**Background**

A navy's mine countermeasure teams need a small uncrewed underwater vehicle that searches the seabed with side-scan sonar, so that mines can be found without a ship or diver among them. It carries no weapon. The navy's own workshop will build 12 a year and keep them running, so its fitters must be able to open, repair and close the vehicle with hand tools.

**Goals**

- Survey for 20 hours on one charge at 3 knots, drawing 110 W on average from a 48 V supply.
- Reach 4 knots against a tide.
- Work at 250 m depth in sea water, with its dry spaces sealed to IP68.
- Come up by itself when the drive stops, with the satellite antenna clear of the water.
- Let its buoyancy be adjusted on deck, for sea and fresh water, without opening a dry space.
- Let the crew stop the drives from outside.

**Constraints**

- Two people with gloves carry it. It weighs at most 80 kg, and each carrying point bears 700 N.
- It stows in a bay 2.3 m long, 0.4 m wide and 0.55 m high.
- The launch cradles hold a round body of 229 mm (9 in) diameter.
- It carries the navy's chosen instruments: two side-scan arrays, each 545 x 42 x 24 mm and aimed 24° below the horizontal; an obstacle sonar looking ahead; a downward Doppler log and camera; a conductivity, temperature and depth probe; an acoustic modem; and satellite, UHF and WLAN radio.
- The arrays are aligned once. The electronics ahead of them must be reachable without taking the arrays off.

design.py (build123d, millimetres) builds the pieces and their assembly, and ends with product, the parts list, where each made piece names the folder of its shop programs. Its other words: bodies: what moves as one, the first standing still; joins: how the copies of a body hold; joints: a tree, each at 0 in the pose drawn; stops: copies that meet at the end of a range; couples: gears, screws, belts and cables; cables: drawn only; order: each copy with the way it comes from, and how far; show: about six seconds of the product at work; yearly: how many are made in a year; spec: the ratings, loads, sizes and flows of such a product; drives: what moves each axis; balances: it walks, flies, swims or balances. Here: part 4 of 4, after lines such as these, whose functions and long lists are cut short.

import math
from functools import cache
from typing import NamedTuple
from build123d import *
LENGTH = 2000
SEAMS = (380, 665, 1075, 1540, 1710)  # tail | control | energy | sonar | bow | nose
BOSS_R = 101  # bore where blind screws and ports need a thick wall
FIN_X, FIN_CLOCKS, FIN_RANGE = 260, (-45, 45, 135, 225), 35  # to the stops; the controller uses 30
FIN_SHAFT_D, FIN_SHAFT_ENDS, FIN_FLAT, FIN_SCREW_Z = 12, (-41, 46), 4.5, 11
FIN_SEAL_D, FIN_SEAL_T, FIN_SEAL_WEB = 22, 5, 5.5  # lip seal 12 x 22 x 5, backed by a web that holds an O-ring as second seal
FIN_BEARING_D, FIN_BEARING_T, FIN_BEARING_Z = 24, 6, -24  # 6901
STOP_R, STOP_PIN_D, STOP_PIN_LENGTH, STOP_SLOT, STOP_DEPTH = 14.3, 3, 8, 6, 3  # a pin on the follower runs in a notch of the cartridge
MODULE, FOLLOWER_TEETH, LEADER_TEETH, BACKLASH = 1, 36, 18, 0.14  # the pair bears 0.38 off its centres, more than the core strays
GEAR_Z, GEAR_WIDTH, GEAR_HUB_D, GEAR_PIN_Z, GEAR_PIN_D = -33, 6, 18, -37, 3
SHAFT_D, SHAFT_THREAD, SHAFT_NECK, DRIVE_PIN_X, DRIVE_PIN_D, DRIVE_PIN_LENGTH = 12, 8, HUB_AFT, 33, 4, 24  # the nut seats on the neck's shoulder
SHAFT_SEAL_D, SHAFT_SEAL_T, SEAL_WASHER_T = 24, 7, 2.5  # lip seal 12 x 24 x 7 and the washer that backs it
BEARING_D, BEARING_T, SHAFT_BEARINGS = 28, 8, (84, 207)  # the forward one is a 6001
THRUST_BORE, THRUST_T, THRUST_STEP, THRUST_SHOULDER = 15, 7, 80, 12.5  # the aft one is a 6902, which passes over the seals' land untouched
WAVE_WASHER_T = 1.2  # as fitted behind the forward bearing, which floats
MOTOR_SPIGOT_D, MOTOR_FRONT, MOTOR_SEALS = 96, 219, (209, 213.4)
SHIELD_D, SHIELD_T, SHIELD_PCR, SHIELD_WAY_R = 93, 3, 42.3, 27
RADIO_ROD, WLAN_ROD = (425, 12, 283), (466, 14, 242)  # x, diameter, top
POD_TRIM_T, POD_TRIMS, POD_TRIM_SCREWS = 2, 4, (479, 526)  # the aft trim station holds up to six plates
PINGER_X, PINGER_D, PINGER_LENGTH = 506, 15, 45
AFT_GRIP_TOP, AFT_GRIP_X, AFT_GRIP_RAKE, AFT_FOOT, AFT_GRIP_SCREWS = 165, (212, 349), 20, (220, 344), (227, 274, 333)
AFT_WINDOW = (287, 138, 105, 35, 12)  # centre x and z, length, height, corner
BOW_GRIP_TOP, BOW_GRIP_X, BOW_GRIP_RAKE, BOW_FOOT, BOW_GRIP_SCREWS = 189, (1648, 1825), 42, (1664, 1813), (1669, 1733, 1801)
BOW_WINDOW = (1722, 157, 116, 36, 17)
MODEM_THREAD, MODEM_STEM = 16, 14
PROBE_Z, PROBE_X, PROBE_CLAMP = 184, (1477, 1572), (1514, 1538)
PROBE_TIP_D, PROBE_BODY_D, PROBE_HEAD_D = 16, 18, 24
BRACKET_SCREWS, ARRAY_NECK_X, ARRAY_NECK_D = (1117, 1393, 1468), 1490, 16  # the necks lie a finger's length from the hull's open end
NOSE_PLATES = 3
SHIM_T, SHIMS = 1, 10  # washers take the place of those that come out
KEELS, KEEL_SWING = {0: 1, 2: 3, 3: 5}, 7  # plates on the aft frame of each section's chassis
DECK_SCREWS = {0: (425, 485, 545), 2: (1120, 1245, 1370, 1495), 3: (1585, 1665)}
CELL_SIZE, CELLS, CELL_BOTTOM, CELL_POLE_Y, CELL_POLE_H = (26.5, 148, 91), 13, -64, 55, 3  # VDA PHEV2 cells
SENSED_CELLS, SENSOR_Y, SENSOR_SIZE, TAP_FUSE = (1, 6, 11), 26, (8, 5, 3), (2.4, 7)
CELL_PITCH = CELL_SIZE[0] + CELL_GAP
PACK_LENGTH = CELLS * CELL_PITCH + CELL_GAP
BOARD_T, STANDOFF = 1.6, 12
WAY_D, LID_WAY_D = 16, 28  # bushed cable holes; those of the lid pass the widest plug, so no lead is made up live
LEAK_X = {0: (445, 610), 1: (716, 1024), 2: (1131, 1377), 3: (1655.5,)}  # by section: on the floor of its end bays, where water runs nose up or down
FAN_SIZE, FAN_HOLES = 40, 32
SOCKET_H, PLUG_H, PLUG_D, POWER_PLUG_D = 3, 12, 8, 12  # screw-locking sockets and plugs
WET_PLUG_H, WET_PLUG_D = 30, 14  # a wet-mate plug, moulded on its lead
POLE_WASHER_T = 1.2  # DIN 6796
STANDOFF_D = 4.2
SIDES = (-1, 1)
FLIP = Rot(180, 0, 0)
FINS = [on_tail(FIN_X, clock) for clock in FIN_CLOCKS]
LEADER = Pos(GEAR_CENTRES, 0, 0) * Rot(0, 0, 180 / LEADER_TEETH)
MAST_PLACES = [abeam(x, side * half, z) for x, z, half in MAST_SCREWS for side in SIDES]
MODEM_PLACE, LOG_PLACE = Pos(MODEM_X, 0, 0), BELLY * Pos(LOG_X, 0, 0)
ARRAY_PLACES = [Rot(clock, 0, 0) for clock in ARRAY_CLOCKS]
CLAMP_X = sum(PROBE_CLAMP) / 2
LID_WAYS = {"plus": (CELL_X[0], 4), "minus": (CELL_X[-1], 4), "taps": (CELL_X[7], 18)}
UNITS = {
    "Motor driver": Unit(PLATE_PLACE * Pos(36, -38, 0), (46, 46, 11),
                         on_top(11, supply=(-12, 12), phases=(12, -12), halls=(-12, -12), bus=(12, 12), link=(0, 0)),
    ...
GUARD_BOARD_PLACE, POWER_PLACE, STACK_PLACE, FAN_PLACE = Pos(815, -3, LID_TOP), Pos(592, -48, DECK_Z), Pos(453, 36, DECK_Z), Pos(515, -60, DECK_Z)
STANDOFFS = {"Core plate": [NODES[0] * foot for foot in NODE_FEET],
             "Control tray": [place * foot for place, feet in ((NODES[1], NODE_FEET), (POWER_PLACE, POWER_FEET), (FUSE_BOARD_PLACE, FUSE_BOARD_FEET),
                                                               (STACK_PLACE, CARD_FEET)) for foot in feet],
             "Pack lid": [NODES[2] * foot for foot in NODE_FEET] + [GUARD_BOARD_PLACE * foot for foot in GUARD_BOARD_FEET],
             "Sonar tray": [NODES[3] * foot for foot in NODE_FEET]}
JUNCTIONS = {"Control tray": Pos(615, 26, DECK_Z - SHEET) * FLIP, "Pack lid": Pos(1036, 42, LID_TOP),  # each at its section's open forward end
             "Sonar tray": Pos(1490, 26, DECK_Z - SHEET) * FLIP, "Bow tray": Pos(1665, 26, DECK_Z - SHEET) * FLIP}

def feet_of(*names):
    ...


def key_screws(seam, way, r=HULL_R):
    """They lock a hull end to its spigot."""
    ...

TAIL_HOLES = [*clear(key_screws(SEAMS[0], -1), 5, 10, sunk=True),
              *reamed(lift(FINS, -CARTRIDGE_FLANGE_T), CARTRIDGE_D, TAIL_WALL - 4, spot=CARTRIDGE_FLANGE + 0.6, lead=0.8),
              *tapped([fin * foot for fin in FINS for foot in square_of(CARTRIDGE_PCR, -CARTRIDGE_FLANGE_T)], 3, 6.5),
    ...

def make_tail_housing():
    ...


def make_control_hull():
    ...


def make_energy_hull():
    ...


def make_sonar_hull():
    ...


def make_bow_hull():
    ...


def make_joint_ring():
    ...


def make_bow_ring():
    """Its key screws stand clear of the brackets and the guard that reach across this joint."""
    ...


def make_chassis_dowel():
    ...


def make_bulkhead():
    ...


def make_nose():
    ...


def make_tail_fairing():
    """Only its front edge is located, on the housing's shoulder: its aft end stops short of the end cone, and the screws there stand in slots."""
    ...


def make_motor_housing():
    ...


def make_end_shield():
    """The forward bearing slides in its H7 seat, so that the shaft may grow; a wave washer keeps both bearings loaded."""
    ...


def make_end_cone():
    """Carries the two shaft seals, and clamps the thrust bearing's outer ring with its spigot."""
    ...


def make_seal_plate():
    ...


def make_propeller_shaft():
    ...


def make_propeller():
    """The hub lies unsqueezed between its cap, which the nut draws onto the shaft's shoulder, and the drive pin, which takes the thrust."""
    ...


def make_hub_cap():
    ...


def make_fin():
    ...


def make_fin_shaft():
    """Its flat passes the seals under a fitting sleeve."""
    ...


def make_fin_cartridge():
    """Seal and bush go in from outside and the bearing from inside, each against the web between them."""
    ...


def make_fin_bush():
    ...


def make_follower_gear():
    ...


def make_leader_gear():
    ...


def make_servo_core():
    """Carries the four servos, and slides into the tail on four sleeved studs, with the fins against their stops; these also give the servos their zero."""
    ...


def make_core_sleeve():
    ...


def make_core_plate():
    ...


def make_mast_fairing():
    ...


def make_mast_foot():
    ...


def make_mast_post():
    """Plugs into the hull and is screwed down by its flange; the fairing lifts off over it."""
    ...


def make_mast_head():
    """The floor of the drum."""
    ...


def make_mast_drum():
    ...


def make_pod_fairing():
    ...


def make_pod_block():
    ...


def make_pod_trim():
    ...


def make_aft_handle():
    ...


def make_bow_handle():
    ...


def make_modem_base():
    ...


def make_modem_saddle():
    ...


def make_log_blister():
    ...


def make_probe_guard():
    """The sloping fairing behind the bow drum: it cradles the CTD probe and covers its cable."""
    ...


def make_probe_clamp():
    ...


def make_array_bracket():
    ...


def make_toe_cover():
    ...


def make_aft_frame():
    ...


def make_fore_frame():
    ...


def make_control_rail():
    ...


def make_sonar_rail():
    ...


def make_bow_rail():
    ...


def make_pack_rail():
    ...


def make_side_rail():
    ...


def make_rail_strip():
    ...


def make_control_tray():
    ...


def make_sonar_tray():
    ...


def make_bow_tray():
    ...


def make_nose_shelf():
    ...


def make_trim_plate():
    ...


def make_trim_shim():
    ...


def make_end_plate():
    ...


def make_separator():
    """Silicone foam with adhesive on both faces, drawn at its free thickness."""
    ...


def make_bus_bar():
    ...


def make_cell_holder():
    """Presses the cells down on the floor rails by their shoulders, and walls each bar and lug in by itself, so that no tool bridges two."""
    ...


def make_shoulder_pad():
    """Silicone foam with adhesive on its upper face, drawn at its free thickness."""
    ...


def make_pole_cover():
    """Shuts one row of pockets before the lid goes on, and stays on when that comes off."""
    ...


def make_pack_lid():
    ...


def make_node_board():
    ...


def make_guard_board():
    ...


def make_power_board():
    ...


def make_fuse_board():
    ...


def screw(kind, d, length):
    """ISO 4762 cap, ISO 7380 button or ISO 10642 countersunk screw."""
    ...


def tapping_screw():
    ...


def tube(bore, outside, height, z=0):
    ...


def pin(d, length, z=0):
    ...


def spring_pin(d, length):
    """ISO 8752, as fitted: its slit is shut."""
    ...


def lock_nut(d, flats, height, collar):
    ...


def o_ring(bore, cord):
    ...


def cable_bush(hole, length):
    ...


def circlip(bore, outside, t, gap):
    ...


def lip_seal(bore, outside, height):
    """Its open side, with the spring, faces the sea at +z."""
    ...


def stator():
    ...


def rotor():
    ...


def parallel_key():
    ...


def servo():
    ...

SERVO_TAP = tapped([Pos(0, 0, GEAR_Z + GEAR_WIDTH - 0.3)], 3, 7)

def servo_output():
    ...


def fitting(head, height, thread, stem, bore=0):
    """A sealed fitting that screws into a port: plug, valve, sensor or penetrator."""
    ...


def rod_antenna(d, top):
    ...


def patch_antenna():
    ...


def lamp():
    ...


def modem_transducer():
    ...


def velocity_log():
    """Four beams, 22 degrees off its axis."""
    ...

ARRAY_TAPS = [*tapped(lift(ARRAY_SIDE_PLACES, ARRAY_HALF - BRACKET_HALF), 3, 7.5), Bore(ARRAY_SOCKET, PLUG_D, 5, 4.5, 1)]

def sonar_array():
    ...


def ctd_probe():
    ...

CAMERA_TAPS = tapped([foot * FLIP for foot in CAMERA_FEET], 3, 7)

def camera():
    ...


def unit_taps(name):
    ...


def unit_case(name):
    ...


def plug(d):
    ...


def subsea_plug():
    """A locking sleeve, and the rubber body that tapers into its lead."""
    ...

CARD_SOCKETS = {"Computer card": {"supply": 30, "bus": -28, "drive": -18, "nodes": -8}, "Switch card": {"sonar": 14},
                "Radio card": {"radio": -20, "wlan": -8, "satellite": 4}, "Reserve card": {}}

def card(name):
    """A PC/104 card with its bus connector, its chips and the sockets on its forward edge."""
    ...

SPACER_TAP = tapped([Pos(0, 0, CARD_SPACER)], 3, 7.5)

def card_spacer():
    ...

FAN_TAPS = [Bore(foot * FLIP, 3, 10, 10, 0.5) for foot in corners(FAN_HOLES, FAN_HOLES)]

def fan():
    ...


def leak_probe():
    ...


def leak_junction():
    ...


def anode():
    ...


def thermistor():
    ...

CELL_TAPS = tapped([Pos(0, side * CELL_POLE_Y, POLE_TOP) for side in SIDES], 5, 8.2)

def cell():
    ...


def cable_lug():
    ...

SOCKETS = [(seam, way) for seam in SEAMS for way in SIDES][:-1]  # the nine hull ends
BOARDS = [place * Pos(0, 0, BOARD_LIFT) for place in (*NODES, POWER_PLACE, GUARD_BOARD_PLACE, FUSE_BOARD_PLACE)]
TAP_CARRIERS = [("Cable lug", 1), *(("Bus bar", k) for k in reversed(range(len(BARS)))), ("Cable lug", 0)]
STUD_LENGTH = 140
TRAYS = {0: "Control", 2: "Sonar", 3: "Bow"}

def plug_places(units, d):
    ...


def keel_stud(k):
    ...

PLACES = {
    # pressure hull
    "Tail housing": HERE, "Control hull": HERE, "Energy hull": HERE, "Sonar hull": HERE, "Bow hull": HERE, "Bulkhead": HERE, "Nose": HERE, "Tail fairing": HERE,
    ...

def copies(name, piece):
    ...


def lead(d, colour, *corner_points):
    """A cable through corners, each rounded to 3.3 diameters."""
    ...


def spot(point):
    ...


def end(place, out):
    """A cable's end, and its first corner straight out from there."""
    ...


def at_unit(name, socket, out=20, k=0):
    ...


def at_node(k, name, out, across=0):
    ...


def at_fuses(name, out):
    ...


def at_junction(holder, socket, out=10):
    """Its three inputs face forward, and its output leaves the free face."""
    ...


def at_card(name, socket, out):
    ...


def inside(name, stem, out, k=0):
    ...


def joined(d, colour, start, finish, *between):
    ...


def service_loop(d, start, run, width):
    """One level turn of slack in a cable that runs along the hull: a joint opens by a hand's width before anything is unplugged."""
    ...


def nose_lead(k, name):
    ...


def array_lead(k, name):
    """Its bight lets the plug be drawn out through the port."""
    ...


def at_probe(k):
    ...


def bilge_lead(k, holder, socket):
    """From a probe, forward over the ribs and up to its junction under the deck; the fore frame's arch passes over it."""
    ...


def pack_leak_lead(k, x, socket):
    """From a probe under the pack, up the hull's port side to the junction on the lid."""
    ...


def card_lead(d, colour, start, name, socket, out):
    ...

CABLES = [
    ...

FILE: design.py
    joined(5, "yellow", at_unit("Hotel converter", "out", 18), at_fuses("in", 41.4)),
    joined(4, "yellow", at_fuses("nodes", 58), at_node(1, "bus in", 58), (535, -48, 40)),
    joined(4, "yellow", at_fuses("computer", 43.4), at_card("Computer card", "supply", 18), (519, 66, 25)),
    joined(4, "yellow", at_fuses("payload", 72), at_unit("Coupler", "power aft", 40), (625, 50, 54), (625, 10, 54), (565, 10, 59), (565, -53, 59)),
    joined(4, "yellow", at_unit("Coupler", "power fore"), at_unit("Coupler", "power aft", k=1)),
    joined(4, "yellow", at_unit("Coupler", "power fore", 50, 1), at_unit("Sonar processor", "supply", 25), *service_loop(4, (1130, -53, 54), 60, -28)),
    joined(4, "green", at_node(1, "bus out", 78), at_node(2, "bus in", 22), (620, -44, 68), (665, -30, 76),
           *service_loop(4, (700, -28, 86), 45, 27), (900, -28, 82)),
    joined(4, "green", at_node(2, "bus out", 14), at_node(3, "bus in", 88), (1165, 30, 70), (1165, 0, 70)),
    joined(4, "blue", at_card("Switch card", "sonar", 33), at_unit("Coupler", "network aft", 40), (534, 50, 61), (632, 50, 61), (632, 16, 61), (586, 16, 61),
           (586, -32, 61)),
    joined(4, "blue", at_unit("Coupler", "network fore", 4), at_unit("Coupler", "network aft", 20, 1), (755, -32, 57), (900, -32, 57)),
    joined(4, "blue", at_unit("Coupler", "network fore", 50, 1), at_unit("Sonar processor", "network", 33), *service_loop(4, (1130, -32, 62), 60, 27),
           (1210, -32, 58)),
    joined(4, "blue", at_unit("Sonar processor", "link", 38), at_unit("Modem", "network", 48)),
    card_lead(3, "black", inside("Radio antenna", 13, 17), "Radio card", "radio", 17),
    card_lead(3, "black", inside("WLAN antenna", 13, 23), "Radio card", "wlan", 21),
    card_lead(3, "black", inside("Satellite antenna", 0, 120), "Radio card", "satellite", 25),
    joined(3, "grey", inside("Depth sensor", 13, 12), at_node(1, "port 4", 88)),
    joined(3, "grey", inside("Lamp", 13, 110), at_node(1, "port 3", 29)),
    joined(2, "grey", end(FAN_PLACE * Pos(0, FAN_SIZE / 2 - 1, 10), 20), at_node(1, "port 2", 18)),
    joined(2, "white", at_probe(0), at_node(0, "leak", 20), (330, 0, -90), (354, 0, -93), (356, -45, -78), (356, -76, -46), (376.6, -60, 10)),
    bilge_lead(1, "Control tray", 2), bilge_lead(2, "Control tray", 1), pack_leak_lead(3, 1016, 1), pack_leak_lead(4, 1024, 2),
    bilge_lead(5, "Sonar tray", 2), bilge_lead(6, "Sonar tray", 1), bilge_lead(7, "Bow tray", 1),
    joined(2, "white", at_junction("Control tray", "out"), at_node(1, "leak", 22), (570, 5, -50), (570, 5, 3.6), (480, -92, 3.6), (425, -92, 3.6)),
    joined(2, "white", at_junction("Pack lid", "out", 16), at_node(2, "leak", 12.4)),
    joined(2, "white", at_junction("Sonar tray", "out"), at_node(3, "leak", 26), (1200, -40, -66), (1190, -72, -66), (1190, -72, 7.6)),
    joined(2, "white", at_junction("Bow tray", "out"), at_junction("Sonar tray", 3), *service_loop(2, (1630, 34, -50), -50, -14), (1506, 35, -52)),
    array_lead(0, "starboard"), array_lead(1, "port"),
    joined(4, "grey", at_unit("Sonar processor", "inertial", 35), at_unit("Inertial unit", "host", 15)),
    joined(4, "yellow", at_unit("Sonar processor", "bow", 38), at_unit("Modem", "supply", 48)),
    joined(5, "black", end(LOG_PLACE * Pos(0, 0, BOSS_R) * FLIP, 39), at_unit("Sonar processor", "log"), (1540, -13, -62), (1540, -13, 45)),
    joined(3.5, "black", end(Pos(CLAMP_X, 0, PROBE_Z - PROBE_BODY_D / 2) * FLIP, 46), end(PLACES["Penetrator"][0] * Pos(0, 0, 12), 33), (1501, 0, 129),
           (1501, 0, 158)),
    joined(3, "grey", inside("Penetrator", 17, 20), at_unit("Sonar processor", "probe")),
    lead(5, "black", inside("Modem transducer", MODEM_STEM, 1)[0], at_unit("Modem", "transducer")[0]),
    joined(5, "black", inside("Camera", 8, 72), end(PLACES["Penetrator"][1] * Pos(0, 0, 12), 30)),
    joined(5, "black", at_unit("Obstacle sonar", "lead", 27), end(PLACES["Penetrator"][2] * Pos(0, 0, 12), 40)),
    nose_lead(1, "camera"), nose_lead(2, "sonar"),
]


# ================================================================ order of assembly
AFT, FORWARD, ABOVE, BELOW = [-1, 0, 0], [1, 0, 0], [0, 0, 1], [0, 0, -1]


def names(piece, which=slice(None)):
    """The names of a piece's copies: all, a slice of them, or the one of an index."""
    every = [f"{piece}-{k + 1}" for k in range(len(PLACES[piece]))]
    return every[which] if isinstance(which, slice) else [every[which]]


def nth(k, each):
    return slice(k * each, (k + 1) * each)


def toward(place, way=(0, 0, 1)):
    return [round(v, 5) for v in (place * Pos(*way)).position - place.position]


def first(piece, which=0):
    return [{"put": names(piece, which)}]


def put(piece, way, travel, which=slice(None), also=()):
    return [{"put": names(piece, which) + [name for other in also for name in names(other, which)], "from": way, "travel": travel}]


def drive(piece, travel, which=slice(None), way=(0, 0, 1)):
    """Each copy goes in along its own axis; those that point alike go in one step."""
    steps = {}
    for name in names(piece, which):
        steps.setdefault(tuple(toward(PLACES[piece][int(name.rpartition("-")[2]) - 1], way)), []).append(name)
    return [{"put": alike, "from": list(direction), "travel": travel} for direction, alike in steps.items()]


def from_below(piece, which=slice(None)):
    """Screws that are brought up in front of a ring and driven aft into it."""
    return [{"put": names(piece, which), "path": [[50, 0, 0], [0, 0, -70]]}]


def stretch(piece, which=slice(None), how="opened"):
    """O-rings stay closed and are stretched over their spigot; "opened" stands for that"""
    return [{"put": names(piece, which), "in_place": how}]


def group(name, way, travel, *steps):
    """Built aside, then brought in as one."""
    return [{"group": name, "steps": sum(steps, [])}, {"put": [f"@{name}"], "from": way, "travel": travel}]


def fit_units(*units):
    steps = []
    for name in units:
        before = list(UNITS)[:list(UNITS).index(name)]
        own = slice(len(feet_of(*before)), len(feet_of(*before, name)))
        steps += drive(name, 30) + (drive("Shelf unit screw", 12, slice(4)) if name == "Obstacle sonar" else drive("Unit screw", 12, own))
        for piece, d in (("Plug", PLUG_D), ("Power plug", POWER_PLUG_D), ("Subsea plug", WET_PLUG_D)):
            steps += drive(piece, 8, slice(len(plug_places(before, d)), len(plug_places([*before, name], d))))
    return steps


def fit_board(k):
    board = drive("Node board", 20, k) if k < 4 else drive(("Power board", "Guard board", "Fuse board")[k - 4], 20)
    return board + drive("Board screw", 10, nth(k, 4))


def fit_fin_drive(k):
    out, inboard, along = (toward(FINS[k], way) for way in (ABOVE, BELOW, FORWARD))
    return group(f"cartridge {k + 1}", out, 45, first("Fin cartridge", k), stretch("Cartridge O-ring", nth(k, 2)),
                 stretch("Backup O-ring", k),
                 group(f"fin shaft {k + 1}", inboard, 75, first("Fin shaft", k), put("Fin circlip", inboard, 26, k),
                       put("Fin bearing outer", inboard, 25, k, ["Fin bearing inner"])),
                 put("Retaining ring", inboard, 20, k), put("Fin seal", out, 60, k), put("Fin bush", out, 55, k)) \
        + drive("Cartridge screw", 15, nth(k, 4)) \
        + [{"group": f"follower {k + 1}", "steps": first("Follower gear", k) + drive("Stop pin", 10, k)},
           {"put": [f"@follower {k + 1}"], "path": [[18 * v for v in inboard], [150, 0, 0]]}] + put("Gear pin", along, 22, k)


def fit_servo(k):
    out = toward(FINS[k])
    return [*put("Servo", out, 32, k, ["Servo output"]), *drive("Servo screw", 12, nth(k, 4)), *drive("Leader gear", 10, k), *drive("Gear washer", 6, k),
            *drive("Gear screw", 10, k)]


def lock(k):
    """Locks the k-th hull end to its spigot."""
    start, stop = (sum(len(key_screws(*socket)) for socket in SOCKETS[:n]) for n in (k, k + 1))
    return drive("Key screw", 20, slice(start, stop))


def ring(k):
    dowels = drive("Chassis dowel", 15, nth(k - 1, 2)) if k else []
    return (first("Joint ring", k) if k < 3 else first("Bow ring")) + stretch("Joint O-ring", nth(k, 4)) + dowels


def share(table, key, skip=0):
    """Which copies belong to one entry of a table of places."""
    start = skip + sum(len(table[other]) for other in list(table)[:list(table).index(key)])
    return slice(start, start + len(table[key]))


def press_standoffs(sheet):
    return drive("Standoff", 15, share(STANDOFFS, sheet), (0, 0, -1))


def fit_keel(k):
    if k not in KEELS:
        return []
    n, start = list(KEELS).index(k), NOSE_PLATES + sum(count for other, count in KEELS.items() if other < k)
    return [*(step for plate in range(start, start + KEELS[k]) for step in put("Trim plate", BELOW, 40, plate)),
            *drive(f"{TRAYS[k]} keel stud", keel_stud(k)), *drive("Trim washer", 15, slice(2 + 4 * n, 6 + 4 * n)), *drive("Keel nut", 15, nth(n, 4))]


def fit_probes(k):
    """They are stuck into a hull before it slides on, each through the nearer end."""
    ends = [min(SEAMS[k:k + 2], key=lambda seam: abs(seam - x)) for x in LEAK_X[k]]
    return [{"put": [name], "path": [[0, 0, 20], [seam - x + math.copysign(10, seam - x), 0, 0]]}
            for name, x, seam in zip(names("Leak probe", share(LEAK_X, k, 1)), LEAK_X[k], ends)]


def fit_junction(holder):
    return drive("Leak junction", 15, list(JUNCTIONS).index(holder))


def chassis(k, units, boards=()):
    """A section's chassis on the ring aft of it. The fore frame comes last, so that a driver reaches the ring's screws."""
    n, name, start = list(TRAYS).index(k), TRAYS[k], sum(2 * len(DECK_SCREWS[other]) for other in TRAYS if other < k)
    return group(f"{name} chassis", FORWARD, 45, ring(k),
                 group(f"{name} deck", FORWARD, 35, first(f"{name} tray"), units, fit_junction(f"{name} tray"), put(f"{name} rail", BELOW, 20),
                       drive("Deck screw", 12, slice(start, start + 2 * len(DECK_SCREWS[k]))), *boards,
                       put("Aft frame", AFT, 15, n), drive("Rail screw", 20, nth(n, 4)), fit_keel(k)),
                 from_below("Tray screw", nth(n, 4)), put("Fore frame", FORWARD, 15, n), drive("Rail screw", 20, nth(3 + n, 4)))


ORDER = [
    *first("Tail housing"), *drive("Tail plug", 20), *drive("Anode", 12, 1), *drive("Anode screw", 20, 1),
    {"put": ["Leak probe-1"], "path": [[0, 0, 20], [90, 0, 0]]}, *(step for k in range(4) for step in fit_fin_drive(k)),
    *group("thruster", AFT, 20, first("Motor housing"), stretch("Motor O-ring"), put("Stator", FORWARD, 110),
           group("rotor", FORWARD, 225, first("Propeller shaft"), drive("Rotor key", 10), put("Rotor", FORWARD, 95),
                 put("Shaft bearing outer", FORWARD, 12, 0, ["Shaft bearing inner"])),
           group("shield", FORWARD, 15, first("End shield"), put("Wave washer", AFT, 12)),
           drive("Shield screw", 12), drive("Cable bush", 20), put("Thrust bearing outer", AFT, 95, 0, ["Thrust bearing inner"]),
           put("Shaft circlip", AFT, 88)),
    *drive("Motor screw", 20), *put("Tail fairing", AFT, 275), *drive("Fairing screw", 15), *drive("Fairing end screw", 18),
    *group("cone", AFT, 88, first("End cone"), stretch("Cone O-ring")), *put("Inner seal", AFT, 65), *put("Seal washer", AFT, 55),
    *put("Shaft seal", AFT, 52), *put("Seal plate", AFT, 45), *drive("Cone screw", 50),
    *drive("Drive pin", 25), *group("propeller", AFT, 42, first("Propeller"), drive("Hub cap", 10), drive("Cap screw", 12)), *drive("Propeller nut", 15),
    *drive("Core stud", 30), *group("servo core", FORWARD, 165, first("Servo core"), *(fit_servo(k) for k in range(4))),
    *drive("Core sleeve", 165),
    *group("tail electronics", FORWARD, 45, first("Core plate"), press_standoffs("Core plate"), fit_units("Motor driver", "Servo converter")),
    *drive("Core nut", 12), *fit_board(0),
    *chassis(0, press_standoffs("Control tray") + fit_units("Hotel converter") + drive("Fan", 15) + drive("Fan screw", 12),
             [fit_board(1), fit_board(4), fit_board(6),
              *(drive(name, 20) + (drive("Card spacer", 10, nth(k, 4)) if k < 3 else drive("Board screw", 10, nth(len(BOARDS), 4)))
                for k, name in enumerate(CARD_SOCKETS))]),
    *lock(0),

    *group("control section", FORWARD, 275, first("Control hull"), fit_probes(0),
           *(drive(name, 18) for name in ("Charge socket", "Stop switch", "Depth sensor", "Vacuum plug", "Radio antenna", "WLAN antenna", "Lamp")),
           drive("Mast foot", 135), drive("Mast bolt", 30), drive("Pod block", 80), drive("Pod bolt", 65),
           *(drive("Pod trim", 20, k) for k in range(POD_TRIMS)), drive("Pod trim screw", 25), drive("Pinger", 45), drive("Pod fairing", 80),
           drive("Side screw", 20, slice(len(MAST_PLACES), None))),
    *lock(1),
    *group("mast post", ABOVE, 20, first("Mast post"), stretch("Post O-ring")), *drive("Post screw", 90),
    *drive("Mast fairing", 180), *drive("Side screw", 20, slice(len(MAST_PLACES))),
    *group("mast head", ABOVE, 20, first("Mast head"), stretch("Drum O-ring")), *drive("Head screw", 25), *drive("Satellite antenna", 18),
    *drive("Antenna screw", 18), *drive("Mast drum", 25), *drive("Drum screw", 15),
    *group("battery", FORWARD, 45, ring(1),
           group("pack", FORWARD, 35, first("End plate"),
                 *(group(f"floor rail {k + 1}", FORWARD, 15, first("Pack rail", k), drive("Rail strip", 10, k)) for k in range(2)),
                 *(group(f"side rail {k + 1}", FORWARD, 15, first("Side rail", k), drive("Rail strip", 10, 2 + k, (0, 0, -1))) for k in range(2)),
                 drive("Rail screw", 20, nth(3, 8)),
                 *(put("Separator", ABOVE, 110, k) + (put("Cell", FORWARD, round(PACK_LENGTH - k * CELL_PITCH), k) if k < CELLS else []) for k in range(CELLS + 1)),
                 put("End plate", FORWARD, 20, 1), drive("Rail screw", 20, nth(4, 8)), drive("Cell thermistor", 30),
                 group("cell holder", ABOVE, 55, first("Cell holder"), put("Shoulder pad", BELOW, 35)), drive("Holder washer", 15), drive("Holder screw", 55),
                 *(group(f"tap {k + 1}", ABOVE, 40, first(*carrier), drive("Tap fuse", 10, k)) for k, carrier in enumerate(TAP_CARRIERS)),
                 drive("Pole washer", 40), drive("Pole screw", 40), drive("Pole cover", 15), drive("Cover screw", 15),
                 group("pack lid", ABOVE, 25, first("Pack lid"), press_standoffs("Pack lid"), drive("Lid bush", 8), fit_junction("Pack lid"),
                       fit_units("Pack fuse", "Coupler"), fit_board(2), fit_board(5)),
                 drive("Lid screw", 12)),
           from_below("Pack screw")),
    *lock(2), *group("energy section", FORWARD, 405, first("Energy hull"), fit_probes(1), drive("Relief valve", 15)), *lock(3),
    *chassis(2, press_standoffs("Sonar tray") + fit_units("Sonar processor", "Inertial unit"), [fit_board(3)]),
    *lock(4),
    *group("sonar section", FORWARD, 455, first("Sonar hull"), fit_probes(2), drive("Penetrator", 20, 0)),
    *lock(5),
    *drive("Log blister", 25), *group("log", BELOW, 40, first("Velocity log"), stretch("Neck O-ring", nth(0, 2))), *drive("Flange screw", 35, nth(0, 4)),
    *(step for k in range(2) for step in (
        *drive("Array bracket", 15, k), *drive("Bracket screw", 20, nth(k, len(BRACKET_SCREWS))),
        *group(f"array {k + 1}", toward(ARRAY_PLACES[k]), 45, first("Sonar array", k), stretch("Array O-ring", nth(k, 2)), drive("Plug", 8, k - 2)),
        *drive("Array screw", 12, nth(k, 4)))),
    *group("probe guard", ABOVE, 20, first("Probe guard"), drive("Clamp insert", 10), drive("CTD probe", 20), drive("Probe clamp", 15), drive("Clamp screw", 14)),
    *drive("Guard screw", 90),
    *chassis(3, fit_units("Modem")),
    *lock(6),
    *group("bow section", FORWARD, 160, first("Bow hull"), fit_probes(3), *(drive(name, 14) for name in ("Bleed screw", "Bow plug", "Blanking plug")),
           drive("Anode", 12, 2), drive("Anode screw", 20, 2), drive("Toe cover", 10), drive("Toe screw", 10), drive("Modem saddle", 20),
           group("modem base", ABOVE, 22, first("Modem base"), stretch("Neck O-ring", nth(1, 2))), drive("Flange screw", 24, nth(1, 4)),
           drive("Modem transducer", 18)),
    *lock(7), *drive("Ramp screw", 14),
    *group("bulkhead", FORWARD, 45, first("Bulkhead"), stretch("Joint O-ring", slice(16, None)), drive("Chassis dowel", 15, nth(3, 2)),
           drive("Penetrator", 22, slice(1, None)),
           drive("Anode", 35, 0), drive("Anode screw", 24, 0), *(drive("Trim plate", 40, k) for k in range(NOSE_PLATES)),
           *(drive("Trim shim", 10, k) for k in range(SHIMS)), drive("Trim washer", 10, slice(2)), drive("Trim bolt", 85),
           put("Nose shelf", FORWARD, 40), drive("Shelf screw", 16), drive("Camera", 15), drive("Shelf unit screw", 12, slice(4, None)),
           fit_units("Obstacle sonar")),
    *lock(8),
    *group("nose", FORWARD, 230, first("Nose"), drive("Nose insert", 12)), *drive("Nose screw", 20),
    *put("Bow handle", ABOVE, 30), *drive("Bow handle screw", 16), *drive("Collar screw", 24), *put("Aft handle", ABOVE, 20), *drive("Aft handle screw", 20),
    *drive("Fin", 48), *drive("Fin screw", 14),
]


# ================================================================ the pieces
def made(name, material, finish, **more):
    return {name: {"folder": name.lower().replace(" ", "_"), "material": material, "finish": finish, **more}}


def bought(name, what, finish=None, **more):
    return {name: {"bought": what, **({"finish": finish} if finish else {}), **more}}


def stainless(**sizes):
    """A4 stainless standard parts."""
    return {name.replace("_", " "): {"bought": size, "finish": "stainless steel", "material": "stainless steel 316"} for name, size in sizes.items()}


def rubber(**sizes):
    return {name.replace("_", " ") + " O-ring": {"bought": size, "material": "rubber NBR"} for name, size in sizes.items()}


def inner_threads(holes):
    return [{"male": False, "d": hole.d, "pitch": hole.pitch, "from": list(hole.place.position), "to": list((hole.place * Pos(0, 0, -hole.thread)).position)}
            for hole in holes]


def stem(d, pitch, length):
    return [{"male": True, "d": d, "pitch": pitch, "from": [0, 0, 0], "to": [0, 0, -length]}]


ALLOY, SHEET_ALLOY, BLACK, BLACK_PLASTIC, BRIGHT = "aluminium 6061-T6", "aluminium 5052-H32", "#17191c paint", "#17191c plastic", "stainless steel"
TAPPING = "TAPPING 2.9x9.5"
SPRING_STEEL, BEARING_STAINLESS = "stainless spring steel 301", "stainless steel 420"
UNIT_NAMES = {"Motor driver": ("brushless motor driver 48 V 10 A, 15 A peak, CAN", 70), "Servo converter": ("DC/DC converter 48 V to 12 V 10 A", 55),
              "Hotel converter": ("DC/DC converter 48 V to 12 V 12 A", 210),
              "Pack fuse": ("ceramic fuse 63 V DC 25 A, 10 kA breaking, in its covered holder", 40),
              "Coupler": ("feed-through coupler for a power and an Ethernet lead", 25),
              "Sonar processor": ("side-scan sonar transceiver 12 V 18 W, with two Ethernet ports and outlets fused at 3 A", 750),
              "Inertial unit": ("fibre-optic inertial navigation unit 12 V 12 W", 950), "Modem": ("acoustic modem 12 V 6 W, with fused sensor ports", 420),
              "Obstacle sonar": ("obstacle-avoidance sonar 12 V 4 W, 300 m, with a wet-mate subsea socket", 480)}
SERVO_NAME, MOTOR_NAME = "servo 12 V 1.6 N m with absolute magnetic encoder", "frameless brushless motor 76 x 50, 48 V 350 W, with Hall sensors"
PIECES = {
    **{key: value for name in ("Control hull", "Energy hull", "Sonar hull", "Bow hull", "Aft handle", "Bow handle", "Fin cartridge")
       for key, value in made(name, ALLOY, BLACK).items()},
    **made("Tail housing", ALLOY, BLACK, threads=inner_threads(TAIL_HOLES[-4:])),
    **{key: value for name in ("Joint ring", "Bow ring", "Bulkhead", "Motor housing", "End shield", "End cone", "Seal plate", "Core sleeve", "Modem base",
                               "Mast post", "Mast head", "Array bracket", "End plate", "Aft frame", "Fore frame", "Control rail", "Sonar rail", "Bow rail",
                               "Pack rail", "Side rail")
       for key, value in made(name, ALLOY, "aluminium").items()},
    **{key: value for name in ("Nose", "Tail fairing", "Propeller", "Fin", "Servo core", "Mast fairing", "Pod fairing", "Modem saddle", "Log blister",
                               "Probe guard",
                               "Probe clamp", "Toe cover") for key, value in made(name, "PA12", BLACK_PLASTIC).items()},
    **{key: value for name in ("Mast foot", "Mast drum", "Pod block", "Fin bush") for key, value in made(name, "acetal (POM)", BLACK_PLASTIC).items()},
    **{key: value for name in ("Core plate", "Control tray", "Sonar tray", "Bow tray", "Nose shelf", "Pack lid") for key,
       value in made(name, SHEET_ALLOY, "aluminium").items()},
    **made("Propeller shaft", "stainless steel 316", BRIGHT), **made("Fin shaft", "stainless steel 316", BRIGHT),
    **made("Chassis dowel", "stainless steel 316", BRIGHT), **made("Hub cap", "stainless steel 316", BLACK),
    **{key: value for name in ("Trim plate", "Trim shim", "Pod trim") for key, value in made(name, "stainless steel 316", "grey paint").items()},
    **made("Follower gear", "brass C360", "brass"), **made("Leader gear", "brass C360", "brass"), **made("Bus bar", "copper", "copper"),
    **made("Cell holder", "PA12", "white plastic"), **made("Pole cover", "PC V0", "orange plastic"), **made("Shoulder pad", "foam", "grey plastic"),
    **made("Separator", "foam", "grey plastic"), **made("Rail strip", "rubber EPDM", "black rubber"),
    **made("Node board", "FR4", "green plastic"), **made("Power board", "FR4", "green plastic"),
    **made("Guard board", "FR4", "green plastic"), **made("Fuse board", "FR4", "green plastic"),
    **stainless(Key_screw="ISO10642 M5x16", Nose_screw="ISO10642 M5x16", Fairing_screw="ISO10642 M4x12", Fairing_end_screw="ISO7380 M4x12",
                Cone_screw="ISO10642 M4x45",
                Shield_screw="ISO10642 M3x10", Motor_screw="ISO4762 M4x16", Cartridge_screw="ISO10642 M3x12", Fin_screw="ISO10642 M3x12",
                Gear_screw="ISO7380 M3x6",
                Servo_screw=TAPPING, Core_stud=f"ROD M4x{STUD_LENGTH}", Core_nut="ISO10511 M4", Drum_screw="ISO10642 M3x12",
                Antenna_screw="ISO7380 M3x6",
                Mast_bolt="ISO4762 M4x25", Side_screw="ISO7380 M4x16", Pod_bolt="ISO4762 M4x60", Aft_handle_screw="ISO7380 M5x16",
                Bow_handle_screw="ISO7380 M5x12",
                Collar_screw="ISO7380 M5x20", Flange_screw="ISO7380 M4x20", Guard_screw="ISO7380 M4x10", Clamp_screw="ISO4762 M3x10",
                Bracket_screw="ISO10642 M4x12", Ramp_screw="ISO7380 M4x10",
                Array_screw="ISO10642 M3x10", Toe_screw="ISO7380 M3x6", Shelf_screw="ISO4762 M5x12", Shelf_unit_screw="ISO7380 M3x8", Trim_bolt="ISO4762 M6x80",
                Trim_washer="ISO7089 M6", Anode_screw="ISO10642 M4x16", Tray_screw="ISO4762 M4x16", Unit_screw="ISO7380 M3x8", Board_screw="ISO7380 M3x6",
                Fan_screw="ISO7380 M3x8", Pack_screw="ISO4762 M4x16", Rail_screw="ISO10642 M4x16", Deck_screw="ISO7380 M3x8", Pole_screw="ISO7380 M5x10",
                Lid_screw="ISO7380 M3x8", Propeller_nut="ISO7040 M8", Cap_screw=TAPPING, Standoff=f"STANDOFF M3x{STANDOFF}",
                Post_screw="ISO4762 M4x12", Head_screw="ISO10642 M3x10", Pod_trim_screw="ISO7380 M4x20", Seal_washer="ISO7089 M12", Keel_nut="ISO7040 M6",
                **{f"{TRAYS[k]}_keel_stud": f"ROD M6x{keel_stud(k)}" for k in KEELS},
                Holder_screw="ISO4762 M4x45", Holder_washer="ISO7089 M4", Cover_screw=TAPPING,
                Gear_washer="wide washer ISO 7093, 3.2 x 9 x 0.8", Rotor_key="parallel key DIN 6885 A 5 x 5 x 25"),
    **{key: value for name, what in {"Drive pin": f"spring pin ISO 8752 {DRIVE_PIN_D} x {DRIVE_PIN_LENGTH}",
                                     "Stop pin": f"spring pin ISO 8752 {STOP_PIN_D} x {STOP_PIN_LENGTH}",
                                     "Gear pin": f"spring pin ISO 8752 {GEAR_PIN_D} x {GEAR_HUB_D}",
                                     "Pole washer": "conical washer DIN 6796, 5.3 x 11 x 1.2"}.items()
       for key, value in bought(name, what, BRIGHT, material=SPRING_STEEL).items()},
    **rubber(Joint="ORING 207x3.5", Cone="ORING 30.5x2", Motor="ORING 92.5x2", Cartridge="ORING 26.5x2", Post="ORING 24.5x2", Drum="ORING 72.5x2",
             Neck="ORING 24.5x2", Array="ORING 12.5x2", Backup="ORING 11.5x2"),
    **bought("Nose insert", "INSERT M5x8"), **bought("Clamp insert", "INSERT M3x6"),
    **bought("Shaft bearing outer", "BEARING 6001"), **bought("Shaft bearing inner", "BEARING 6001"),
    **bought("Thrust bearing outer", "BEARING 6902", material=BEARING_STAINLESS), **bought("Thrust bearing inner", "BEARING 6902", material=BEARING_STAINLESS),
    **bought("Fin bearing outer", "BEARING 6901"), **bought("Fin bearing inner", "BEARING 6901"),
    **bought("Cable bush", "push-in cable bush for a 16 mm hole, 15 long", "black rubber", material="rubber EPDM"),
    **bought("Lid bush", "push-in cable bush for a 28 mm hole", "black rubber", material="rubber EPDM"),
    **bought("Shaft circlip", "circlip DIN 471 15 x 1", BRIGHT, material=SPRING_STEEL, flexible=True),
    **bought("Fin circlip", "circlip DIN 471 12 x 1", BRIGHT, material=SPRING_STEEL, flexible=True),
    **bought("Retaining ring", "spiral retaining ring for a 24 mm bore, 1 thick", BRIGHT, material=SPRING_STEEL, flexible=True),
    **bought("Wave washer", "wave spring washer 22 x 27.5 x 0.3, free height 2.6, 60 N as fitted", BRIGHT, material=SPRING_STEEL, grams=0.5, flexible=True),
    **bought("Shaft seal", "rotary shaft seal 12 x 24 x 7, 40 bar", "black rubber", material="rubber FKM", grams=4),
    **bought("Fin seal", "rotary shaft seal 12 x 22 x 5, 40 bar", "black rubber", material="rubber FKM", grams=3),
    **bought("Inner seal", "rotary shaft seal 12 x 22 x 5, 40 bar", "black rubber", material="rubber FKM", grams=3),
    **bought("Stator", MOTOR_NAME, "copper", grams=820), **bought("Rotor", MOTOR_NAME, "steel", grams=330),
    **bought("Servo", SERVO_NAME, "dark grey plastic", grams=70), **bought("Servo output", SERVO_NAME, "steel", grams=5, threads=inner_threads(SERVO_TAP)),
    **bought("Satellite antenna", "GNSS and Iridium patch antenna", "beige plastic", grams=25),
    **bought("Radio antenna", "overmoulded UHF rod antenna, M10 sealed base", BLACK_PLASTIC, grams=45, threads=stem(10, 1, 13)),
    **bought("WLAN antenna", "overmoulded 2.4 GHz rod antenna, M10 sealed base", BLACK_PLASTIC, grams=40, threads=stem(10, 1, 13)),
    **bought("Lamp", "subsea LED lamp 12 V 6 W, M10 sealed stem", "aluminium", grams=85, threads=stem(10, 1, 13)),
    **bought("Pinger", "subsea locator pinger 37.5 kHz with its own cell, 300 m", "grey plastic", grams=15),
    **bought("Charge socket", "capped subsea charging socket 60 V 10 A, M16 with O-ring", BRIGHT, grams=45, threads=stem(16, 1.5, 13)),
    **bought("Stop switch", "magnetic stop switch 60 V, two poles, M16 with O-ring", BRIGHT, grams=45, threads=stem(16, 1.5, 13)),
    **bought("Depth sensor", "pressure sensor 40 bar, M10 with O-ring", BRIGHT, grams=15, threads=stem(10, 1, 13)),
    **bought("Vacuum plug", "vacuum test plug M10 with O-ring", BRIGHT, grams=12, threads=stem(10, 1, 13)),
    **bought("Tail plug", "vacuum test plug M10 with O-ring", BRIGHT, grams=12, threads=stem(10, 1, 13)),
    **bought("Bow plug", "vacuum test plug M10 with O-ring", BRIGHT, grams=11, threads=stem(10, 1, 10)),
    **bought("Blanking plug", "anodised blanking plug M10 with O-ring, 300 m", BLACK, material=ALLOY, grams=4, threads=stem(10, 1, 10)),
    **bought("Relief valve", "pressure relief valve M10 with O-ring", BRIGHT, grams=12, threads=stem(10, 1, 10)),
    **bought("Bleed screw", "sealing screw M6 with O-ring", BRIGHT, grams=4, threads=stem(6, 1, 10)),
    **bought("Penetrator", "subsea bulkhead connector M10 with O-ring", BRIGHT, grams=22, threads=stem(10, 1, 17)),
    **bought("Modem transducer", "acoustic modem transducer, M16 stem with O-ring", "#2b2d31 plastic", grams=480, threads=stem(MODEM_THREAD, 2, MODEM_STEM)),
    **bought("Velocity log", "Doppler velocity log 600 kHz 12 V 3 W", BLACK_PLASTIC, grams=380),
    **bought("Sonar array", "potted side-scan sonar array 545 mm", BLACK_PLASTIC, grams=1150, threads=inner_threads(ARRAY_TAPS)),
    **bought("CTD probe", "conductivity, temperature and depth probe 12 V, 300 m, with a moulded tail", "white plastic", grams=60),
    **bought("Camera", "subsea video camera 12 V 3 W, 300 m, with a moulded tail", BLACK_PLASTIC, grams=260, threads=inner_threads(CAMERA_TAPS)),
    **bought("Anode", "zinc anode 26 x 10, countersunk", "zinc", material="zinc", grams=34),
    **{key: value for name, (what, grams) in UNIT_NAMES.items()
       for key, value in bought(name, what, "dark grey paint", material=ALLOY, grams=grams, threads=inner_threads(unit_taps(name))).items()},
    **bought("Plug", "keyed screw-locking plug, 8 mm, 4 A", "black plastic", grams=6, threads=stem(PLUG_D, 1, 4)),
    **bought("Power plug", "keyed screw-locking plug, 12 mm, 25 A", "black plastic", grams=12, threads=stem(POWER_PLUG_D, 1, 4)),
    **bought("Subsea plug", "wet-mate subsea plug, 300 m, moulded on its lead, with locking sleeve and O-ring", "black rubber", grams=14,
             threads=stem(WET_PLUG_D, 1, 4)),
    **bought("Computer card", "PC/104 computer card 12 V 10 W", "green plastic", grams=150),
    **bought("Switch card", "PC/104 Ethernet switch card 2 W", "green plastic", grams=85),
    **bought("Radio card", "PC/104 UHF, WLAN and satellite radio card 4 W", "green plastic", grams=95),
    **bought("Reserve card", "PC/104 reserve battery card 7.2 V 3 Ah with protection and thermistor", "blue plastic", grams=170),
    **bought("Card spacer", "hexagon spacer M3 x 15, male and female", "brass", material="brass C360", grams=2,
             threads=stem(3, 0.5, 6) + inner_threads(SPACER_TAP)),
    **bought("Fan", "fan 40 x 10, 12 V 0.7 W", "black plastic", grams=15, threads=inner_threads(FAN_TAPS)),
    **bought("Leak probe", "self-adhesive leak probe", "white plastic", grams=2),
    **bought("Leak junction", "self-adhesive junction for three leak probes", "white plastic", grams=3),
    **bought("Cell", "prismatic lithium-ion cell 3.7 V 50 Ah", "#2a62b8 plastic", grams=860, threads=inner_threads(CELL_TAPS)),
    **bought("Cell thermistor", "potted NTC thermistor 10 k, self-adhesive", "black plastic", grams=1),
    **bought("Tap fuse", "leaded fuse 125 V 1 A, 2.4 x 7", "green plastic", material="copper", grams=0.3),
    **bought("Cable lug", "insulated crimp lug 4 mm2 for M5", "copper", material="copper", grams=6),
}


def standard(name):
    """A screw or an O-ring, to the sizes in its standard's name."""
    kind, sizes = PIECES[name]["bought"].split()
    numbers = [float(size) for size in sizes.lstrip("M").split("x")]
    return o_ring(*numbers) if kind == "ORING" else screw(kind, *numbers)


def pairs(a, b, how, each=1):
    """Joins every `each` copies of a to one copy of b."""
    return [[name, names(b)[k // each], how] for k, name in enumerate(names(a))]


if __name__ == "__main__":
    assembly = Compound(children=[
        *copies("Tail housing", make_tail_housing()),  # Tail housing
        *copies("Control hull", make_control_hull()),  # Control hull
        *copies("Energy hull", make_energy_hull()),  # Energy hull
        *copies("Sonar hull", make_sonar_hull()),  # Sonar hull
        *copies("Bow hull", make_bow_hull()),  # Bow hull
        *copies("Bulkhead", make_bulkhead()),  # Bulkhead
        *copies("Nose", make_nose()),  # Nose
        *copies("Tail fairing", make_tail_fairing()),  # Tail fairing
        *copies("Joint ring", make_joint_ring()),  # Joint ring
        *copies("Bow ring", make_bow_ring()),  # Bow ring
        *copies("Joint O-ring", standard("Joint O-ring")),  # Joint O-ring
        *copies("Key screw", standard("Key screw")),  # Key screw
        *copies("Chassis dowel", make_chassis_dowel()),  # Chassis dowel
        *copies("Nose screw", standard("Nose screw")),  # Nose screw
        *copies("Nose insert", tube(5, 6, 8, -8)),  # Nose insert
        *copies("Fairing screw", standard("Fairing screw")),  # Fairing screw
        *copies("Fairing end screw", standard("Fairing end screw")),  # Fairing end screw
        *copies("Motor housing", make_motor_housing()),  # Motor housing
        *copies("End shield", make_end_shield()),  # End shield
        *copies("End cone", make_end_cone()),  # End cone
        *copies("Seal plate", make_seal_plate()),  # Seal plate
        *copies("Stator", stator()),  # Stator
        *copies("Propeller shaft", make_propeller_shaft()),  # Propeller shaft
        *copies("Rotor", rotor()),  # Rotor
        *copies("Propeller", make_propeller()),  # Propeller
        *copies("Rotor key", parallel_key()),  # Rotor key
        *copies("Drive pin", spring_pin(DRIVE_PIN_D, DRIVE_PIN_LENGTH)),  # Drive pin
        *copies("Hub cap", make_hub_cap()),  # Hub cap
        *copies("Cap screw", tapping_screw()),  # Cap screw
        *copies("Propeller nut", lock_nut(8, 13, 6.8, 9.2)),  # Propeller nut
        *copies("Shaft bearing outer", tube(17.6, BEARING_D, BEARING_T)),  # Shaft bearing outer
        *copies("Shaft bearing inner", tube(SHAFT_D, 17.1, BEARING_T)),  # Shaft bearing inner
        *copies("Wave washer", tube(22, 27.5, WAVE_WASHER_T)),  # Wave washer
        *copies("Thrust bearing outer", tube(19.7, BEARING_D, THRUST_T)),  # Thrust bearing outer
        *copies("Thrust bearing inner", tube(THRUST_BORE, 19.2, THRUST_T)),  # Thrust bearing inner
        *copies("Shaft circlip", circlip(14.3, 18.5, 1, 2)),  # Shaft circlip
        *copies("Inner seal", lip_seal(SHAFT_D, FIN_SEAL_D, FIN_SEAL_T)),  # Inner seal
        *copies("Seal washer", tube(13, SHAFT_SEAL_D, SEAL_WASHER_T)),  # Seal washer
        *copies("Shaft seal", lip_seal(SHAFT_D, SHAFT_SEAL_D, SHAFT_SEAL_T)),  # Shaft seal
        *copies("Cone O-ring", standard("Cone O-ring")),  # Cone O-ring
        *copies("Motor O-ring", standard("Motor O-ring")),  # Motor O-ring
        *copies("Cone screw", standard("Cone screw")),  # Cone screw
        *copies("Shield screw", standard("Shield screw")),  # Shield screw
        *copies("Motor screw", standard("Motor screw")),  # Motor screw
        *copies("Fin", make_fin()),  # Fin
        *copies("Fin shaft", make_fin_shaft()),  # Fin shaft
        *copies("Fin cartridge", make_fin_cartridge()),  # Fin cartridge
        *copies("Fin bush", make_fin_bush()),  # Fin bush
        *copies("Backup O-ring", standard("Backup O-ring")),  # Backup O-ring
        *copies("Stop pin", spring_pin(STOP_PIN_D, STOP_PIN_LENGTH)),  # Stop pin
        *copies("Follower gear", make_follower_gear()),  # Follower gear
        *copies("Servo", servo()),  # Servo
        *copies("Leader gear", make_leader_gear()),  # Leader gear
        *copies("Servo output", servo_output()),  # Servo output
        *copies("Gear washer", tube(3.2, 9, 0.8)),  # Gear washer
        *copies("Gear screw", standard("Gear screw")),  # Gear screw
        *copies("Fin bearing outer", tube(16.3, FIN_BEARING_D, FIN_BEARING_T)),  # Fin bearing outer
        *copies("Fin bearing inner", tube(FIN_SHAFT_D, 15.8, FIN_BEARING_T)),  # Fin bearing inner
        *copies("Retaining ring", circlip(21, FIN_BEARING_D + 1, 1, 3)),  # Retaining ring
        *copies("Fin circlip", circlip(11.5, 15, 1, 2)),  # Fin circlip
        *copies("Fin seal", lip_seal(FIN_SHAFT_D, FIN_SEAL_D, FIN_SEAL_T)),  # Fin seal
        *copies("Cartridge O-ring", standard("Cartridge O-ring")),  # Cartridge O-ring
        *copies("Cartridge screw", standard("Cartridge screw")),  # Cartridge screw
        *copies("Gear pin", spring_pin(GEAR_PIN_D, GEAR_HUB_D)),  # Gear pin
        *copies("Fin screw", standard("Fin screw")),  # Fin screw
        *copies("Servo screw", tapping_screw()),  # Servo screw
        *copies("Servo core", make_servo_core()),  # Servo core
        *copies("Core sleeve", make_core_sleeve()),  # Core sleeve
        *copies("Core plate", make_core_plate()),  # Core plate
        *copies("Core stud", pin(4, STUD_LENGTH, -STUD_LENGTH)),  # Core stud
        *copies("Core nut", lock_nut(4, 7, 3.2, 5)),  # Core nut
        *copies("Mast fairing", make_mast_fairing()),  # Mast fairing
        *copies("Mast foot", make_mast_foot()),  # Mast foot
        *copies("Mast post", make_mast_post()),  # Mast post
        *copies("Post screw", standard("Post screw")),  # Post screw
        *copies("Mast head", make_mast_head()),  # Mast head
        *copies("Head screw", standard("Head screw")),  # Head screw
        *copies("Mast drum", make_mast_drum()),  # Mast drum
        *copies("Post O-ring", standard("Post O-ring")),  # Post O-ring
        *copies("Drum O-ring", standard("Drum O-ring")),  # Drum O-ring
        *copies("Drum screw", standard("Drum screw")),  # Drum screw
        *copies("Satellite antenna", patch_antenna()),  # Satellite antenna
        *copies("Antenna screw", standard("Antenna screw")),  # Antenna screw
        *copies("Radio antenna", rod_antenna(*RADIO_ROD[1:])),  # Radio antenna
        *copies("WLAN antenna", rod_antenna(*WLAN_ROD[1:])),  # WLAN antenna
        *copies("Mast bolt", standard("Mast bolt")),  # Mast bolt
        *copies("Side screw", standard("Side screw")),  # Side screw
        *copies("Pod fairing", make_pod_fairing()),  # Pod fairing
        *copies("Pod block", make_pod_block()),  # Pod block
        *copies("Pod bolt", standard("Pod bolt")),  # Pod bolt
        *copies("Pod trim", make_pod_trim()),  # Pod trim
        *copies("Pod trim screw", standard("Pod trim screw")),  # Pod trim screw
        *copies("Lamp", lamp()),  # Lamp
        *copies("Pinger", pin(PINGER_D, PINGER_LENGTH)),  # Pinger
        *copies("Charge socket", fitting(28, 5, 16, 13)),  # Charge socket
        *copies("Stop switch", fitting(28, 5, 16, 13)),  # Stop switch
        *copies("Depth sensor", fitting(16, 4, 10, 13)),  # Depth sensor
        *copies("Vacuum plug", fitting(16, 4, 10, 13)),  # Vacuum plug
        *copies("Tail plug", fitting(16, 4, 10, 13)),  # Tail plug
        *copies("Relief valve", fitting(16, 4, 10, 10)),  # Relief valve
        *copies("Bleed screw", fitting(12, 2.5, 6, 10)),  # Bleed screw
        *copies("Bow plug", fitting(16, 4, 10, 10)),  # Bow plug
        *copies("Blanking plug", fitting(16, 3, 10, 10)),  # Blanking plug
        *copies("Aft handle", make_aft_handle()),  # Aft handle
        *copies("Bow handle", make_bow_handle()),  # Bow handle
        *copies("Aft handle screw", standard("Aft handle screw")),  # Aft handle screw
        *copies("Bow handle screw", standard("Bow handle screw")),  # Bow handle screw
        *copies("Collar screw", standard("Collar screw")),  # Collar screw
        *copies("Modem saddle", make_modem_saddle()),  # Modem saddle
        *copies("Modem base", make_modem_base()),  # Modem base
        *copies("Modem transducer", modem_transducer()),  # Modem transducer
        *copies("Log blister", make_log_blister()),  # Log blister
        *copies("Velocity log", velocity_log()),  # Velocity log
        *copies("Neck O-ring", standard("Neck O-ring")),  # Neck O-ring
        *copies("Flange screw", standard("Flange screw")),  # Flange screw
        *copies("Probe guard", make_probe_guard()),  # Probe guard
        *copies("Probe clamp", make_probe_clamp()),  # Probe clamp
        *copies("CTD probe", ctd_probe()),  # CTD probe
        *copies("Guard screw", standard("Guard screw")),  # Guard screw
        *copies("Clamp insert", tube(3, 4, 6, -6)),  # Clamp insert
        *copies("Clamp screw", standard("Clamp screw")),  # Clamp screw
        *copies("Penetrator", fitting(14, 12, 10, 17)),  # Penetrator
        *copies("Array bracket", make_array_bracket()),  # Array bracket
        *copies("Sonar array", sonar_array()),  # Sonar array
        *copies("Toe cover", make_toe_cover()),  # Toe cover
        *copies("Array O-ring", standard("Array O-ring")),  # Array O-ring
        *copies("Bracket screw", standard("Bracket screw")),  # Bracket screw
        *copies("Ramp screw", standard("Ramp screw")),  # Ramp screw
        *copies("Array screw", standard("Array screw")),  # Array screw
        *copies("Toe screw", standard("Toe screw")),  # Toe screw
        *copies("Nose shelf", make_nose_shelf()),  # Nose shelf
        *copies("Shelf screw", standard("Shelf screw")),  # Shelf screw
        *copies("Camera", camera()),  # Camera
        *copies("Shelf unit screw", standard("Shelf unit screw")),  # Shelf unit screw
        *copies("Trim plate", make_trim_plate()),  # Trim plate
        *copies("Trim shim", make_trim_shim()),  # Trim shim
        *copies("Trim bolt", standard("Trim bolt")),  # Trim bolt
        *copies("Trim washer", tube(6.4, 12, 1.6)),  # Trim washer
        *copies("Control keel stud", pin(6, keel_stud(0), -keel_stud(0))),  # Control keel stud
        *copies("Sonar keel stud", pin(6, keel_stud(2), -keel_stud(2))),  # Sonar keel stud
        *copies("Bow keel stud", pin(6, keel_stud(3), -keel_stud(3))),  # Bow keel stud
        *copies("Keel nut", lock_nut(6, 10, 5.2, 7)),  # Keel nut
        *copies("Anode", anode()),  # Anode
        *copies("Anode screw", standard("Anode screw")),  # Anode screw
        *copies("Control tray", make_control_tray()),  # Control tray
        *copies("Sonar tray", make_sonar_tray()),  # Sonar tray
        *copies("Bow tray", make_bow_tray()),  # Bow tray
        *copies("Aft frame", make_aft_frame()),  # Aft frame
        *copies("Fore frame", make_fore_frame()),  # Fore frame
        *copies("Control rail", make_control_rail()),  # Control rail
        *copies("Sonar rail", make_sonar_rail()),  # Sonar rail
        *copies("Bow rail", make_bow_rail()),  # Bow rail
        *copies("Rail screw", standard("Rail screw")),  # Rail screw
        *copies("Deck screw", standard("Deck screw")),  # Deck screw
        *copies("Tray screw", standard("Tray screw")),  # Tray screw
        *copies("Motor driver", unit_case("Motor driver")),  # Motor driver
        *copies("Servo converter", unit_case("Servo converter")),  # Servo converter
        *copies("Hotel converter", unit_case("Hotel converter")),  # Hotel converter
        *copies("Pack fuse", unit_case("Pack fuse")),  # Pack fuse
        *copies("Coupler", unit_case("Coupler")),  # Coupler
        *copies("Sonar processor", unit_case("Sonar processor")),  # Sonar processor
        *copies("Inertial unit", unit_case("Inertial unit")),  # Inertial unit
        *copies("Modem", unit_case("Modem")),  # Modem
        *copies("Obstacle sonar", unit_case("Obstacle sonar")),  # Obstacle sonar
        *copies("Plug", plug(PLUG_D)),  # Plug
        *copies("Power plug", plug(POWER_PLUG_D)),  # Power plug
        *copies("Subsea plug", subsea_plug()),  # Subsea plug
        *copies("Unit screw", standard("Unit screw")),  # Unit screw
        *copies("Standoff", tube(3, STANDOFF_D, STANDOFF)),  # Standoff
        *copies("Node board", make_node_board()),  # Node board
        *copies("Power board", make_power_board()),  # Power board
        *copies("Guard board", make_guard_board()),  # Guard board
        *copies("Fuse board", make_fuse_board()),  # Fuse board
        *copies("Board screw", standard("Board screw")),  # Board screw
        *copies("Computer card", card("Computer card")),  # Computer card
        *copies("Switch card", card("Switch card")),  # Switch card
        *copies("Radio card", card("Radio card")),  # Radio card
        *copies("Reserve card", card("Reserve card")),  # Reserve card
        *copies("Card spacer", card_spacer()),  # Card spacer
        *copies("Fan", fan()),  # Fan
        *copies("Fan screw", standard("Fan screw")),  # Fan screw
        *copies("Leak probe", leak_probe()),  # Leak probe
        *copies("Leak junction", leak_junction()),  # Leak junction
        *copies("Cable bush", cable_bush(WAY_D, MOTOR_FRONT + SHIELD_T - SHAFT_BEARINGS[1])),  # Cable bush
        *copies("Lid bush", cable_bush(LID_WAY_D, 4)),  # Lid bush
        *copies("End plate", make_end_plate()),  # End plate
        *copies("Pack screw", standard("Pack screw")),  # Pack screw
        *copies("Separator", make_separator()),  # Separator
        *copies("Cell", cell()),  # Cell
        *copies("Pack rail", make_pack_rail()),  # Pack rail
        *copies("Side rail", make_side_rail()),  # Side rail
        *copies("Rail strip", make_rail_strip()),  # Rail strip
        *copies("Cell thermistor", thermistor()),  # Cell thermistor
        *copies("Tap fuse", pin(*TAP_FUSE)),  # Tap fuse
        *copies("Bus bar", make_bus_bar()),  # Bus bar
        *copies("Cable lug", cable_lug()),  # Cable lug
        *copies("Pole washer", tube(5.3, 11, POLE_WASHER_T)),  # Pole washer
        *copies("Pole screw", standard("Pole screw")),  # Pole screw
        *copies("Cell holder", make_cell_holder()),  # Cell holder
        *copies("Shoulder pad", make_shoulder_pad()),  # Shoulder pad
        *copies("Holder washer", tube(4.3, 9, 0.8)),  # Holder washer
        *copies("Holder screw", standard("Holder screw")),  # Holder screw
        *copies("Pole cover", make_pole_cover()),  # Pole cover
        *copies("Cover screw", tapping_screw()),  # Cover screw
        *copies("Pack lid", make_pack_lid()),  # Pack lid
        *copies("Lid screw", standard("Lid screw")),  # Lid screw
    ])

product = {
    "name": "ECA survey AUV",
    "yearly": 12,
    "pieces": PIECES,
    "balances": True,
    "bodies": {
        "hull": ["Tail housing-1"],
        "propeller": [name for piece in ("Propeller shaft", "Rotor", "Rotor key", "Propeller", "Drive pin", "Hub cap", "Cap screw", "Propeller nut",
                                         "Shaft bearing inner", "Thrust bearing inner", "Shaft circlip") for name in names(piece)],
        **{f"fin {k + 1}": [f"{piece}-{k + 1}" for piece in ("Fin", "Fin shaft", "Fin screw", "Fin circlip", "Follower gear",
                                                             "Gear pin", "Stop pin", "Fin bearing inner")]
           for k in range(4)},
        **{f"servo {k + 1}": [f"{piece}-{k + 1}" for piece in ("Servo output", "Leader gear", "Gear washer", "Gear screw")] for k in range(4)},
    },
    "joins": [
        ["Stator-1", "Motor housing-1", "glue"], ["Rotor-1", "Propeller shaft-1", "glue"],
        *pairs("Shaft bearing inner", "Propeller shaft", "press"), *pairs("Thrust bearing inner", "Propeller shaft", "press"),
        *pairs("Fin bush", "Fin cartridge", "press"),
        *pairs("Fin bearing inner", "Fin shaft", "press"),  # ground k5, against a shoulder or circlip
        # Seals, spring pins and bushes are sold oversize and standoffs clinch into their sheet; all are drawn at the size of their holes
        ["Shaft seal-1", "End cone-1", "press"], *pairs("Fin seal", "Fin cartridge", "press"), ["Drive pin-1", "Propeller shaft-1", "press"],
        ["Inner seal-1", "End cone-1", "press"], *pairs("Stop pin", "Follower gear", "press"),
        *pairs("Gear pin", "Fin shaft", "press"), *pairs("Gear pin", "Follower gear", "press"),
        *([name, holder, "press"] for k, holder in enumerate(("Joint ring-2", "Joint ring-3", "Bow ring-1", "Bulkhead-1"))
          for name in names("Chassis dowel", nth(k, 2))),
        *([name, f"{sheet}-1", "press"] for sheet in STANDOFFS for name in names("Standoff", share(STANDOFFS, sheet))),
        *pairs("Cable bush", "End shield", "press", 2), *pairs("Lid bush", "Pack lid", "press", len(LID_WAYS)),
        *pairs("Nose insert", "Nose", "press", 2), *pairs("Clamp insert", "Probe guard", "press", 2),  # knurled, and melted in
        ["Leak probe-1", "Tail housing-1", "glue"],
        *([name, f"{hull} hull-1", "glue"] for k, hull in enumerate(("Control", "Energy", "Sonar", "Bow")) for name in names("Leak probe", share(LEAK_X, k, 1))),
        *([name, f"{holder}-1", "glue"] for name, holder in zip(names("Leak junction"), JUNCTIONS)),
        *([strip, holder, "glue"] for strip, holder in zip(names("Rail strip"), names("Pack rail") + names("Side rail"))),
        *pairs("Shoulder pad", "Cell holder", "glue", 2),
        *([pad, face, "glue"] for k, pad in enumerate(names("Separator")) for face in ["End plate-1", *names("Cell"), "End plate-2"][k:k + 2]),
        *([name, names("Cell")[k], "glue"] for name, k in zip(names("Cell thermistor"), SENSED_CELLS)),
        *([name, *names(*carrier), "solder"] for name, carrier in zip(names("Tap fuse"), TAP_CARRIERS)),
    ],

    "joints": [
        {"name": "propeller", "type": "hinge", "on": "hull", "moves": "propeller", "at": spot((SHAFT_BEARINGS[0], 0, 0)), "axis": FORWARD},
        *({"name": f"fin {k + 1}", "type": "hinge", "on": "hull", "moves": f"fin {k + 1}", "at": spot(fin.position), "axis": toward(fin),
           "range": [-FIN_RANGE, FIN_RANGE]}
          for k, fin in enumerate(FINS)),
        *({"name": f"servo {k + 1}", "type": "hinge", "on": "hull", "moves": f"servo {k + 1}", "at": spot((fin * LEADER * Pos(0, 0, GEAR_Z)).position),
           "axis": toward(fin)}
          for k, fin in enumerate(FINS)),
    ],
    "stops": [{"joint": f"fin {k}", "at": side * FIN_RANGE, "between": [f"Stop pin-{k}", f"Fin cartridge-{k}"]} for k in (1, 2, 3, 4) for side in SIDES],
    "couples": [{"follows": f"servo {k}", "drive": f"fin {k}", "ratio": -FOLLOWER_TEETH / LEADER_TEETH, "between": [f"Leader gear-{k}", f"Follower gear-{k}"]}
                for k in (1, 2, 3, 4)],
    "drives": [
        {"joint": "propeller", "by": ["Stator-1", "Rotor-1"], "rated": 2, "peak": 4, "speed": 9000},
        *({"joint": f"fin {k}", "by": [f"Servo-{k}", f"Servo output-{k}"], "rated": 1.5, "peak": 3, "speed": 60} for k in (1, 2, 3, 4)),
    ],
    "cables": CABLES,
    "order": ORDER,
    "show": [
        {"move": {"propeller": 720}, "seconds": 1, "steady": True},
        {"move": {"propeller": 1800, "fin 1": -25, "fin 2": 25, "fin 3": 25, "fin 4": -25}, "seconds": 1.2, "steady": True},
        {"move": {"propeller": 3240, "fin 1": 25, "fin 2": -25, "fin 3": -25, "fin 4": 25}, "seconds": 1.6, "steady": True},
        {"move": {"propeller": 4680, "fin 1": 25, "fin 2": 25, "fin 3": -25, "fin 4": -25}, "seconds": 1.6, "steady": True},
        {"move": {"propeller": 5760, "fin 1": 0, "fin 2": 0, "fin 3": 0, "fin 4": 0}, "seconds": 1.2, "steady": True},
    ],
    "spec": {"size": [LENGTH, None, None], "grams": 70000, "volts": 48, "watts": 110, "run_hours": 20, "ip": 68,
             "loads": [{"on": "Bow handle-1", "newtons": 700, "way": ABOVE, "at": spot((BOW_WINDOW[0], 0, BOW_GRIP_TOP - 7))},
                       {"on": "Aft handle-1", "newtons": 700, "way": ABOVE, "at": spot((AFT_WINDOW[0], 0, AFT_GRIP_TOP - 7))}]},
}
